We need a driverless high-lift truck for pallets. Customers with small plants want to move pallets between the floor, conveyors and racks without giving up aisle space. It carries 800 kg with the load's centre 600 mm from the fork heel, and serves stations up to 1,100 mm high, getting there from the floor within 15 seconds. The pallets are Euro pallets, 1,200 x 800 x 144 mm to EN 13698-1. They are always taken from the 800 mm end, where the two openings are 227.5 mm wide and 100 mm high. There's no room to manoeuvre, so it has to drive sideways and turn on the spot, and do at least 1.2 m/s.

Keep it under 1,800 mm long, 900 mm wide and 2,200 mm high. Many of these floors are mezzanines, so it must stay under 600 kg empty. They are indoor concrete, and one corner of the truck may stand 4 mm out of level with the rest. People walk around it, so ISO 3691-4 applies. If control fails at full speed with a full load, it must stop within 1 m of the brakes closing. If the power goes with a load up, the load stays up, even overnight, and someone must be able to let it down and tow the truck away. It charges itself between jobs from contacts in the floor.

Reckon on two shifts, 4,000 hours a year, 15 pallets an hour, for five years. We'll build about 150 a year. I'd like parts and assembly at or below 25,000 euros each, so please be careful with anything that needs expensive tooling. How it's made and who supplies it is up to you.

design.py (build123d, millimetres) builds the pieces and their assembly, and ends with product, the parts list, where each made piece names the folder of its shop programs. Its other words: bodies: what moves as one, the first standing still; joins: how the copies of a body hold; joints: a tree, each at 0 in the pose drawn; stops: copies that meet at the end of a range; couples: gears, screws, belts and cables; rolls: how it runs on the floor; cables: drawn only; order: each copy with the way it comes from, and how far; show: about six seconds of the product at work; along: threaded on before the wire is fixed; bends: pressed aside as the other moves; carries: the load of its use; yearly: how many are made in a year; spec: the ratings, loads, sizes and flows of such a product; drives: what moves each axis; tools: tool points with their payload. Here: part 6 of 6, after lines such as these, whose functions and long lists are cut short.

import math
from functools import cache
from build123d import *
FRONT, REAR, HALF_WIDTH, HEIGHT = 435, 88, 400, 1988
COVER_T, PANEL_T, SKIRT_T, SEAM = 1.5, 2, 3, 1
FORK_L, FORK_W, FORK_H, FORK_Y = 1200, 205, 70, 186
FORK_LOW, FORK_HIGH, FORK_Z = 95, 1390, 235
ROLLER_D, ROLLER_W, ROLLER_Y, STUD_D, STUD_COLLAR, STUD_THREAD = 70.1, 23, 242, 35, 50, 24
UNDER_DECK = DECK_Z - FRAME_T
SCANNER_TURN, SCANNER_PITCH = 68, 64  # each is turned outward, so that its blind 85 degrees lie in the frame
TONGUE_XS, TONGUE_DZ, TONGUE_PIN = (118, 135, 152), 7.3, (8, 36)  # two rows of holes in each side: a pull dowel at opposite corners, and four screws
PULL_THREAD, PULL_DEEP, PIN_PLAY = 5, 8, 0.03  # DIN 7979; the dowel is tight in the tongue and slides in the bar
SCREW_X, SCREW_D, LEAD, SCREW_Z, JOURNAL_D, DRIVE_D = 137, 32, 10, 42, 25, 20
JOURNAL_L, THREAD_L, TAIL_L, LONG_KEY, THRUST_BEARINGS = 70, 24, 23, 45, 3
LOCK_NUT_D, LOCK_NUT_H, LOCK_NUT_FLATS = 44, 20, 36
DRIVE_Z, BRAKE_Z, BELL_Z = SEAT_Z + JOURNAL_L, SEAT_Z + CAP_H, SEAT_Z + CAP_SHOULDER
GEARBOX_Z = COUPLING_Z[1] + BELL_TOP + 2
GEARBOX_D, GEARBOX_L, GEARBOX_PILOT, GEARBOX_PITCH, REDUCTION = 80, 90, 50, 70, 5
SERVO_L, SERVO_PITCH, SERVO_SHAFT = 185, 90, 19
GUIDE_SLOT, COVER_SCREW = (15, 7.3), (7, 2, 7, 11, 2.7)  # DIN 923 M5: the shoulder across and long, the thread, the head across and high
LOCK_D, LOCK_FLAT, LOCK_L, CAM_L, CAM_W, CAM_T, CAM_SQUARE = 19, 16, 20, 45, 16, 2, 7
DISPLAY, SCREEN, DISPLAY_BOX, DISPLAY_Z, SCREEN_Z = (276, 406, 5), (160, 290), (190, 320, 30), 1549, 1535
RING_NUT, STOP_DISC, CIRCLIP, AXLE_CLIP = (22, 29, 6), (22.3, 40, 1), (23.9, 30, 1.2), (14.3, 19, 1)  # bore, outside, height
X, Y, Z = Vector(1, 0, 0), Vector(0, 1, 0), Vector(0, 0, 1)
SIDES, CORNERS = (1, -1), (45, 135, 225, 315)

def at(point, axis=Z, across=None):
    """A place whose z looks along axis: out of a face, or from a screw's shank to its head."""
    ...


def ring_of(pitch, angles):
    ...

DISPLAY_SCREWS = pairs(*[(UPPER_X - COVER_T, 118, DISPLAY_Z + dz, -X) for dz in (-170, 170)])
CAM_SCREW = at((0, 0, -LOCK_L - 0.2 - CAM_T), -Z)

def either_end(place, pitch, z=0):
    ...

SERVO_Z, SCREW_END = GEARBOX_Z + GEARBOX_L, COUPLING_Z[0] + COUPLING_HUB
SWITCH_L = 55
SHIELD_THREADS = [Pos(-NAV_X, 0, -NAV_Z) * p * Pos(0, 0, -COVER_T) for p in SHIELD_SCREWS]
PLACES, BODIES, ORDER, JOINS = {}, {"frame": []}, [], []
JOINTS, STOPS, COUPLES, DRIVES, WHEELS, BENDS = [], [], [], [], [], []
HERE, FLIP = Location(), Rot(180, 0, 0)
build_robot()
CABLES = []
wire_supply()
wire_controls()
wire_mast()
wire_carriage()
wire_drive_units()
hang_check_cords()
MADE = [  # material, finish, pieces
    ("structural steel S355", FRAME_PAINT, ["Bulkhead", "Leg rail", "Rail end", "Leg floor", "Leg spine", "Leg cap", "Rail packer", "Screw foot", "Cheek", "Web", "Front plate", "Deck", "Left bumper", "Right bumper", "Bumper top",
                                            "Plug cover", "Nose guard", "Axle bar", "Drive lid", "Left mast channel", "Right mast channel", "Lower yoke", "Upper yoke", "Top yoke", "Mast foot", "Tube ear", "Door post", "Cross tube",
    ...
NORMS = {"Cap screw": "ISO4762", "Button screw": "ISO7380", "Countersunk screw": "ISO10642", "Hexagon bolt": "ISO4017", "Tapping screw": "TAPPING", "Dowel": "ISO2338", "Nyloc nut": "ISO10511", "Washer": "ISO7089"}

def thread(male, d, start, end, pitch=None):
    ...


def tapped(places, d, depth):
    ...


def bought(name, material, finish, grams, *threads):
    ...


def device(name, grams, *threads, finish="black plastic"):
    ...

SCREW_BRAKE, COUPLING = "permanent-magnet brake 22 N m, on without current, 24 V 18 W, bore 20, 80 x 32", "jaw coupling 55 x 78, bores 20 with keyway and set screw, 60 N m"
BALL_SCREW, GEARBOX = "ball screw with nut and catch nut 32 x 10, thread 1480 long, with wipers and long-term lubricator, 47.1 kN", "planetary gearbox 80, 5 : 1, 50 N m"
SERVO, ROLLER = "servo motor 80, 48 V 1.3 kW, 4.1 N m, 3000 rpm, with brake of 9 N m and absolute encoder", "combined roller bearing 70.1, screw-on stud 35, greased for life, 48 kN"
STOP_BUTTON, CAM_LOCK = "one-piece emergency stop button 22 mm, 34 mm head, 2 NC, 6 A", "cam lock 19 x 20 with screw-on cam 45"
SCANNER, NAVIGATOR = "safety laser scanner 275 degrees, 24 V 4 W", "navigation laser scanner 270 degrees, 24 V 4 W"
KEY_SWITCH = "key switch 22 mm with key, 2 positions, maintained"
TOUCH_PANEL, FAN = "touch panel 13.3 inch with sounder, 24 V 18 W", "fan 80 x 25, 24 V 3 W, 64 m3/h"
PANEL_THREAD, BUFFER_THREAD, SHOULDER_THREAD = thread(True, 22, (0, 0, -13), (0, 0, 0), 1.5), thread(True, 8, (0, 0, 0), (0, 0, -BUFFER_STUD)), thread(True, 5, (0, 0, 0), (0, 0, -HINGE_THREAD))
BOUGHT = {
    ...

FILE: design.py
    **{f"Bearing 2205 {ring} ring": bought("self-aligning ball bearing 2205-2RS, 25 x 52 x 18, sealed, 14 kN", "bearing steel", "ground steel", grams) for ring, grams in (("outer", 110), ("inner", 50))},
    "Shaft seal": bought("rotary shaft seal 16 x 24 x 5, type A, FKM", "rubber", "brown rubber", 3.2),
    "Filler plug": {"bought": "ISO4026 M6x6 with locking patch", "finish": "blackened steel"},
    "Rocker bush": bought("wrapped composite bush 8 x 10 x 12", "steel with bronze and ptfe", "steel", 2.5),
    "Gimbal bush": bought("wrapped composite bush 14 x 16 x 12", "steel with bronze and ptfe", "steel", 4.2),
    "Pivot bush": bought("wrapped composite bush 20 x 23 x 20", "steel with bronze and ptfe", "steel", 15.2),
    "Top buffer": bought("rubber buffer 40 x 30, one stud M8 x 12", "rubber", "black rubber", 62, BUFFER_THREAD),
    "Low buffer": bought("rubber buffer 40 x 60, one stud M8 x 12", "rubber", "black rubber", 104, BUFFER_THREAD),
    "Axle spring": bought("cellular polyurethane buffer 40 x 40, 100 N/mm, one stud M8 x 12", "rubber", "yellow rubber", 45, BUFFER_THREAD),
    "Stop shim": bought("shim ring 8 x 14 x 2, steel, DIN 988", "spring steel", "steel", 1.6),
    "Ball screw": bought(BALL_SCREW, "bearing steel", "bright steel", 9000, thread(True, JOURNAL_D, (0, 0, DRIVE_Z - THREAD_L), (0, 0, DRIVE_Z), 1.5)),
    "Ball nut": bought(BALL_SCREW, "bearing steel", "grey steel", 935),
    "Catch nut": bought(BALL_SCREW, "phosphor bronze", "bronze", 240),
    "Lock nut": bought("precision lock nut M25 x 1.5, 44 x 20, 36 across flats, with locking pins, 130 kN", "steel C45", "blackened steel", 130, thread(False, JOURNAL_D, (0, 0, 0), (0, 0, LOCK_NUT_H), 1.5)),
    "Circlip": {**bought("shaft circlip DIN 471 25 x 1.2, groove 23.9 x 1.3", "spring steel", "blackened steel", 2), "flexible": True},
    "Keeper screw": bought("shoulder screw 6 x 60, M5, ISO 7379, 12.9", "alloy steel 42CrMo4", "blackened steel", 16.9, SHOULDER_THREAD),
    "Cover screw": bought("slotted shoulder screw DIN 923 M5, shoulder 7 x 2, with locking patch", "steel", "blackened steel", 3.4, thread(True, 5, (0, 0, 0), (0, 0, -COVER_SCREW[2]))),
    "Screw brake body": bought(SCREW_BRAKE, "mild steel S235", "zinc steel", 640),
    "Screw brake disc": bought(SCREW_BRAKE, "steel", "steel", 180),
    "Coupling hub": bought(COUPLING, "aluminium", "aluminium", 190),
    "Coupling spider": bought(COUPLING, "polyurethane of 98 Shore A", "red plastic", 20),
    "Gearbox housing": bought(GEARBOX, "steel", "blackened steel", 1500, *tapped([at((x, y, GEARBOX_Z), -Z) for x, y in ring_of(GEARBOX_PITCH, CORNERS)], 6, 13), *tapped([at((x, y, SERVO_Z)) for x, y in ring_of(SERVO_PITCH, CORNERS)], 5, 13)),
    "Gearbox output": bought(GEARBOX, "steel", "steel", 550),
    "Gearbox input": bought(GEARBOX, "steel", "steel", 250),
    "Lift motor": bought(SERVO, "steel and copper in aluminium", "black paint", 3700),
    "Lift motor rotor": bought(SERVO, "steel with neodymium magnets", "steel", 1100),
    "Roller stud": bought(ROLLER, "structural steel S355", "steel", 400, *tapped([at((0, 0, 1), -Z)], 16, STUD_THREAD)),
    "Roller shim": bought("shim ring 35 x 50 x 1", "spring steel", "steel", 7.8),
    "Heavy washer M6": bought("heavy washer DIN 6340, 6.4 x 17 x 3, 350 HV", "steel C45", "blackened steel", 4.6),
    "Roller ring": bought(ROLLER, "bearing steel", "ground steel", 390),
    "Height encoder": device("draw-wire encoder 1500 mm, absolute, 24 V", 350),
    "Limit switch": device("inductive limit switch M12 x 1, 4 mm, 24 V", 25, thread(True, 12, (0, 0, 0), (0, 0, SWITCH_L)), finish="nickel"),
    "Switch nut": bought("hex lock nut M12x1, 15 across flats, 2.5 high", "brass", "nickel", 1.6, thread(False, 12, (0, 0, 0), (0, 0, 2.5))),
    "Fan": device(FAN, 48),
    "Fan rotor": bought(FAN, "PBT-GF30", "black plastic", 26),
    "Battery": bought("LiFePO4 battery 48 V 60 Ah, 200 A, with protection, thermistors, isolator and fused charge switch", "cells in a steel case", "grey paint", 42000),
    "Dual servo drive": device("dual servo drive 48 V, 2 x 15 A peak, with safe stop, speed, angle and brake control, CAN and safety bus", 450, finish="aluminium"),
    "Lift servo drive": device("servo drive 48 V, 35 A, 80 A peak, with safe stop and speed, two safe brake outputs, CAN and safety bus", 700, finish="aluminium"),
    "Contactor": device("DC contactor 48 V 150 A with precharge, coil 24 V", 400),
    "Main fuse": device("fuse 100 A 58 V in its holder", 120),
    "Drive fuse": device("fuse 50 A 58 V in its holder", 50),
    "Converter fuse": device("fuse 10 A 58 V in its holder", 40),
    "Converter": device("DC-DC converter 48 V to 24 V 12 A, 290 W", 650, finish="aluminium"),
    "Computer": device("fanless industrial computer 24 V 35 W", 1300),
    "Safety controller": device("modular safety controller 24 V 9 W, 32 inputs, 24 outputs, safety bus", 750, finish="yellow plastic"),
    "Ethernet switch": device("Ethernet switch, 10 ports with power over Ethernet, 24 V 5 W", 300, finish="grey plastic"),
    "Wi-Fi unit": device("Wi-Fi client 24 V 5 W", 250, finish="grey plastic"),
    "Inertial sensor": device("inertial sensor, 6 axes, CAN, 24 V", 50),
    "Brake release": device("brake release unit 24 V 6 A, hold-to-run key, with inlet for a rescue battery", 120),
    "Shorting contactor": device("contactor 60 V 50 A, three normally closed poles and a mirror contact, coil 24 V", 380),
    "Junction box": device("sensor junction box, 4 M12 ports, 24 V", 150),
    "Pallet sensor": device("photoelectric pallet sensor 24 V", 40),
    "Fork laser": device("laser distance sensor 24 V 1 W", 45, *tapped(either_end(HERE, 24), 4, 11)),
    "Safety scanner": device(SCANNER, 600, *tapped(either_end(Pos(0, 0, UNDER_DECK), SCANNER_PITCH), 5, 11)),
    "Safety scanner hood": bought(SCANNER, "PC", "glossy black plastic", 70),
    "Navigation scanner": device(NAVIGATOR, 220, *tapped([at((0, s * 20, 0), -Z) for s in SIDES], 4, 11), *tapped(SHIELD_THREADS, 3, 10)),
    "Navigation hood": bought(NAVIGATOR, "PC", "#b3201c plastic", 40),
    "Camera": device("3D time-of-flight camera 24 V 6 W", 90),
    "Overhead sensor": device("overhead distance sensor 24 V 1 W", 12),
    "Marker lamp": device("LED marker lamp 24 V 1 W", 10, finish="white plastic"),
    "Antenna": device("flat Wi-Fi antenna 100 x 9, self-adhesive", 60),
    "Touch panel": device(TOUCH_PANEL, 2600, *tapped([p * Pos(0, 0, -COVER_T) for p in DISPLAY_SCREWS], 3, DISPLAY[2] - 0.6), finish="#8d9092 paint"),
    "Screen": bought(TOUCH_PANEL, "glass", "#6f6a86 plastic", 120),
    "Spot lamp": device("blue LED floor spot 24 V 6 W", 160, finish="#6a55d8 plastic"),
    "Stop button body": bought(STOP_BUTTON, "pa6", "black plastic", 30, PANEL_THREAD),
    "Stop button disc": bought("yellow backing disc 40 for a 22 mm stop button", "ABS", "yellow plastic", 1),
    "Stop button head": bought(STOP_BUTTON, "pa6", "red plastic", 14),
    "Start button": bought("push button 22 mm, flush, green, lit 24 V", "pa6", "#2f7a45 plastic", 16, PANEL_THREAD),
    "Reset button": bought("push button 22 mm, flush, blue, lit 24 V", "pa6", "#27478f plastic", 16, PANEL_THREAD),
    "Key switch": bought(KEY_SWITCH, "pa6", "black plastic", 40, PANEL_THREAD),
    "Switch key": bought(KEY_SWITCH, "nickel silver", "nickel", 7),
    "Service socket": bought("RJ45 panel socket 22 mm", "pa6", "black plastic", 15, PANEL_THREAD),
    "Ring nut": bought("fixing ring M22 x 1.5", "pa6", "grey plastic", 4, thread(False, 22, (0, 0, 0), (0, 0, RING_NUT[2]), 1.5)),
    "Lock barrel": bought(CAM_LOCK, "zinc die-cast", "black paint", 20.8, thread(True, LOCK_D, (0, 0, 0), (0, 0, -LOCK_L), 1)),
    "Lock plug": bought(CAM_LOCK, "zinc die-cast", "chrome", 15, *tapped([CAM_SCREW], 5, 10)),
    "Lock cam": bought(CAM_LOCK, "zinc steel", "zinc steel", 13),
    "Lock nut M19": bought("hex lock nut M19 x 1, 22 across flats, 3 high", "zinc steel", "zinc steel", 3.2, thread(False, LOCK_D, (0, 0, 0), (0, 0, 3), 1)),
    "Door spacer": bought("spacer sleeve 6.2 x 10 x 2, nylon", "PA6", "black plastic", 0.1),
    "Board spacer": bought("spacer sleeve 3.2 x 6 x 8, nylon", "PA6", "white plastic", 0.2),
    "Pivot screw": bought("shoulder screw 6 x 10, M5, ISO 7379, 12.9", "alloy steel 42CrMo4", "blackened steel", 6, SHOULDER_THREAD),
    "Tongue pin": bought("pull dowel DIN 7979 D 8 x 36, hardened, with thread M5", "bearing steel", "ground steel", 12.7, *tapped([Pos(0, 0, TONGUE_PIN[1])], PULL_THREAD, PULL_DEEP)),
    "Cable gland": {"bought": "GLAND M12", "finish": "black plastic"},
    "Frame grommet": {**bought("rubber grommet for a 35 mm hole, 35 x 28, 12 mm panel", "rubber", "black rubber", 12), "flexible": True},
    "Fork grommet": {**bought("rubber grommet for a 10 mm hole, 10 x 7, 8 mm panel", "rubber", "black rubber", 1), "flexible": True},
    "Tube grommet": {**bought("push-in rubber grommet for a 20 mm hole, 20 x 15, 4 mm panel", "rubber", "black rubber", 2.5), "flexible": True},
    "Insert": {"bought": "INSERT M5x8"},
    "Set screw": {"bought": "ISO4026 M6x25"},
    "Pallet": {**bought("Euro pallet 1200 x 800 x 144", "pine", "pine", 22000), "prop": True},
}
PIECES = {name: {"folder": name.lower().replace(" ", "_"), "material": material, "finish": finish} for material, finish, names in MADE for name in names}
PIECES |= BOUGHT
for name in [name for name in PLACES if name not in PIECES]:
    kind, size = name.rsplit(" ", 1)
    locked = " with locking patch" * (size[0] == "M" and kind.endswith(("screw", "bolt")))  # the whole vehicle shakes
    PIECES[name] = {"bought": f"{NORMS[kind]} {size}{locked}", "finish": "blackened steel"}

SWIVELS = [joint["name"] for joint in JOINTS if joint["name"].endswith("swivel")]  # the two wheel drives steer each by their difference: 12 N m rated, and 34 for the second that a turn on the spot takes; it has no entry under drives
product = {
    "name": "Driverless high-lift stacker",
    "yearly": 150,
    "pieces": PIECES,
    "bodies": BODIES,
    "joins": JOINS,
    "joints": JOINTS,
    "stops": STOPS,
    "couples": COUPLES,
    "bends": BENDS,
    "drives": DRIVES,
    "tools": [{"on": "Fork-1", "at": [-FORK_L / 2, 0, FORK_Z], "payload_kg": 800}],
    "rolls": {"along": [1, 0, 0], "wheels": WHEELS},
    # 48 V, 100 A: battery, main fuse and a contactor in each pole (red and black, 16 mm2); the charging contacts go to the battery's charge switch.
    #   Lift motor and its brake: lift servo drive, 80 A peak, orange cable; its encoder: the same drive, green cable; the screw's brake: its second brake output, grey cable.
    #   The orange cable runs over the terminals of the shorting contactor, whose three poles tie the phases together unless the safety controller holds it open.
    #   Wheel motors, their brakes and encoders, and the swivel's encoder: fuse of 50 A (6 mm2), one dual drive a unit, 2 x 15 A peak, orange flat cable and ribbon spiral.
    # 24 V, 12 A: fuse of 10 A ahead of the contactors, converter and distribution board, whose seven fuses feed computer, safety controller, Ethernet switch, Wi-Fi unit, fans, touch panel and brakes (grey).
    #   The ten brakes, 3.7 A: brake release unit, lift drive, and on in the violet cable. With a rescue battery in its inlet, its key frees the wheels for towing,
    #   or frees the lift's two brakes. That feed runs through the shorting contactor's mirror contact (grey), so they open only on a shorted motor:
    #   the rated load then drives 21 A round its windings and the 50 A poles, and creeps down at about 10 mm/s.
    #   Stop buttons, key, start and reset, safety scanners, limit switches and height encoder: inputs of the safety controller (yellow).
    #   Its outputs: contactors 3, scanner fields 8, signal lamps 6, marker lamps 2, spot lamp 1, lit buttons 2.
    #   Safety bus (yellow): the five drives report safe speed and swivel angle from their two-channel encoders. The controller picks the scanners' fields by these,
    #   and holds the truck to 0.3 m/s and 0.3 m/s2 with the forks over 300 or the fields muted.
    #   The left scanner sees from -54 to 190 degrees and the right one the mirror image: their fields meet 120 ahead of the truck and 350 behind the fork tips.
    #   A stop is of category 1: the motors brake on a ramp, then torque and contactors drop and the brakes close. Alone, the brakes give 1845 N: 14 % laden, 0.7 m from 1.4 m/s.
    #   If height encoder and lift motor differ by 3, the forks have landed on something and the nut is leaving them: the lift stops.
    #   Cameras, navigation scanner and touch panel: Ethernet switch (green). Fork lasers and pallet sensor: junction box, energy chain, computer.
    #   Drives, battery and inertial sensor: CAN (violet).
    "cables": CABLES,
    "order": ORDER,
    "show": [
        {"move": {"roll": -400}, "seconds": 1.5},
        {"move": {"lift": FORK_HIGH - FORK_Z}, "seconds": 2.5},
        {"move": {name: 90 for name in SWIVELS}, "seconds": 1},
        {"move": {"lift": 0, **{name: 0 for name in SWIVELS}}, "seconds": 2},
        {"move": {"roll": 0}, "seconds": 1.5},
    ],
    "carries": [{"on": ["Fork-1", "Fork-2"], "newtons": 7850}],
    "spec": {"size": [FORK_L + FRONT, 2 * HALF_WIDTH, HEIGHT], "grams": 530000, "volts": 48},
}
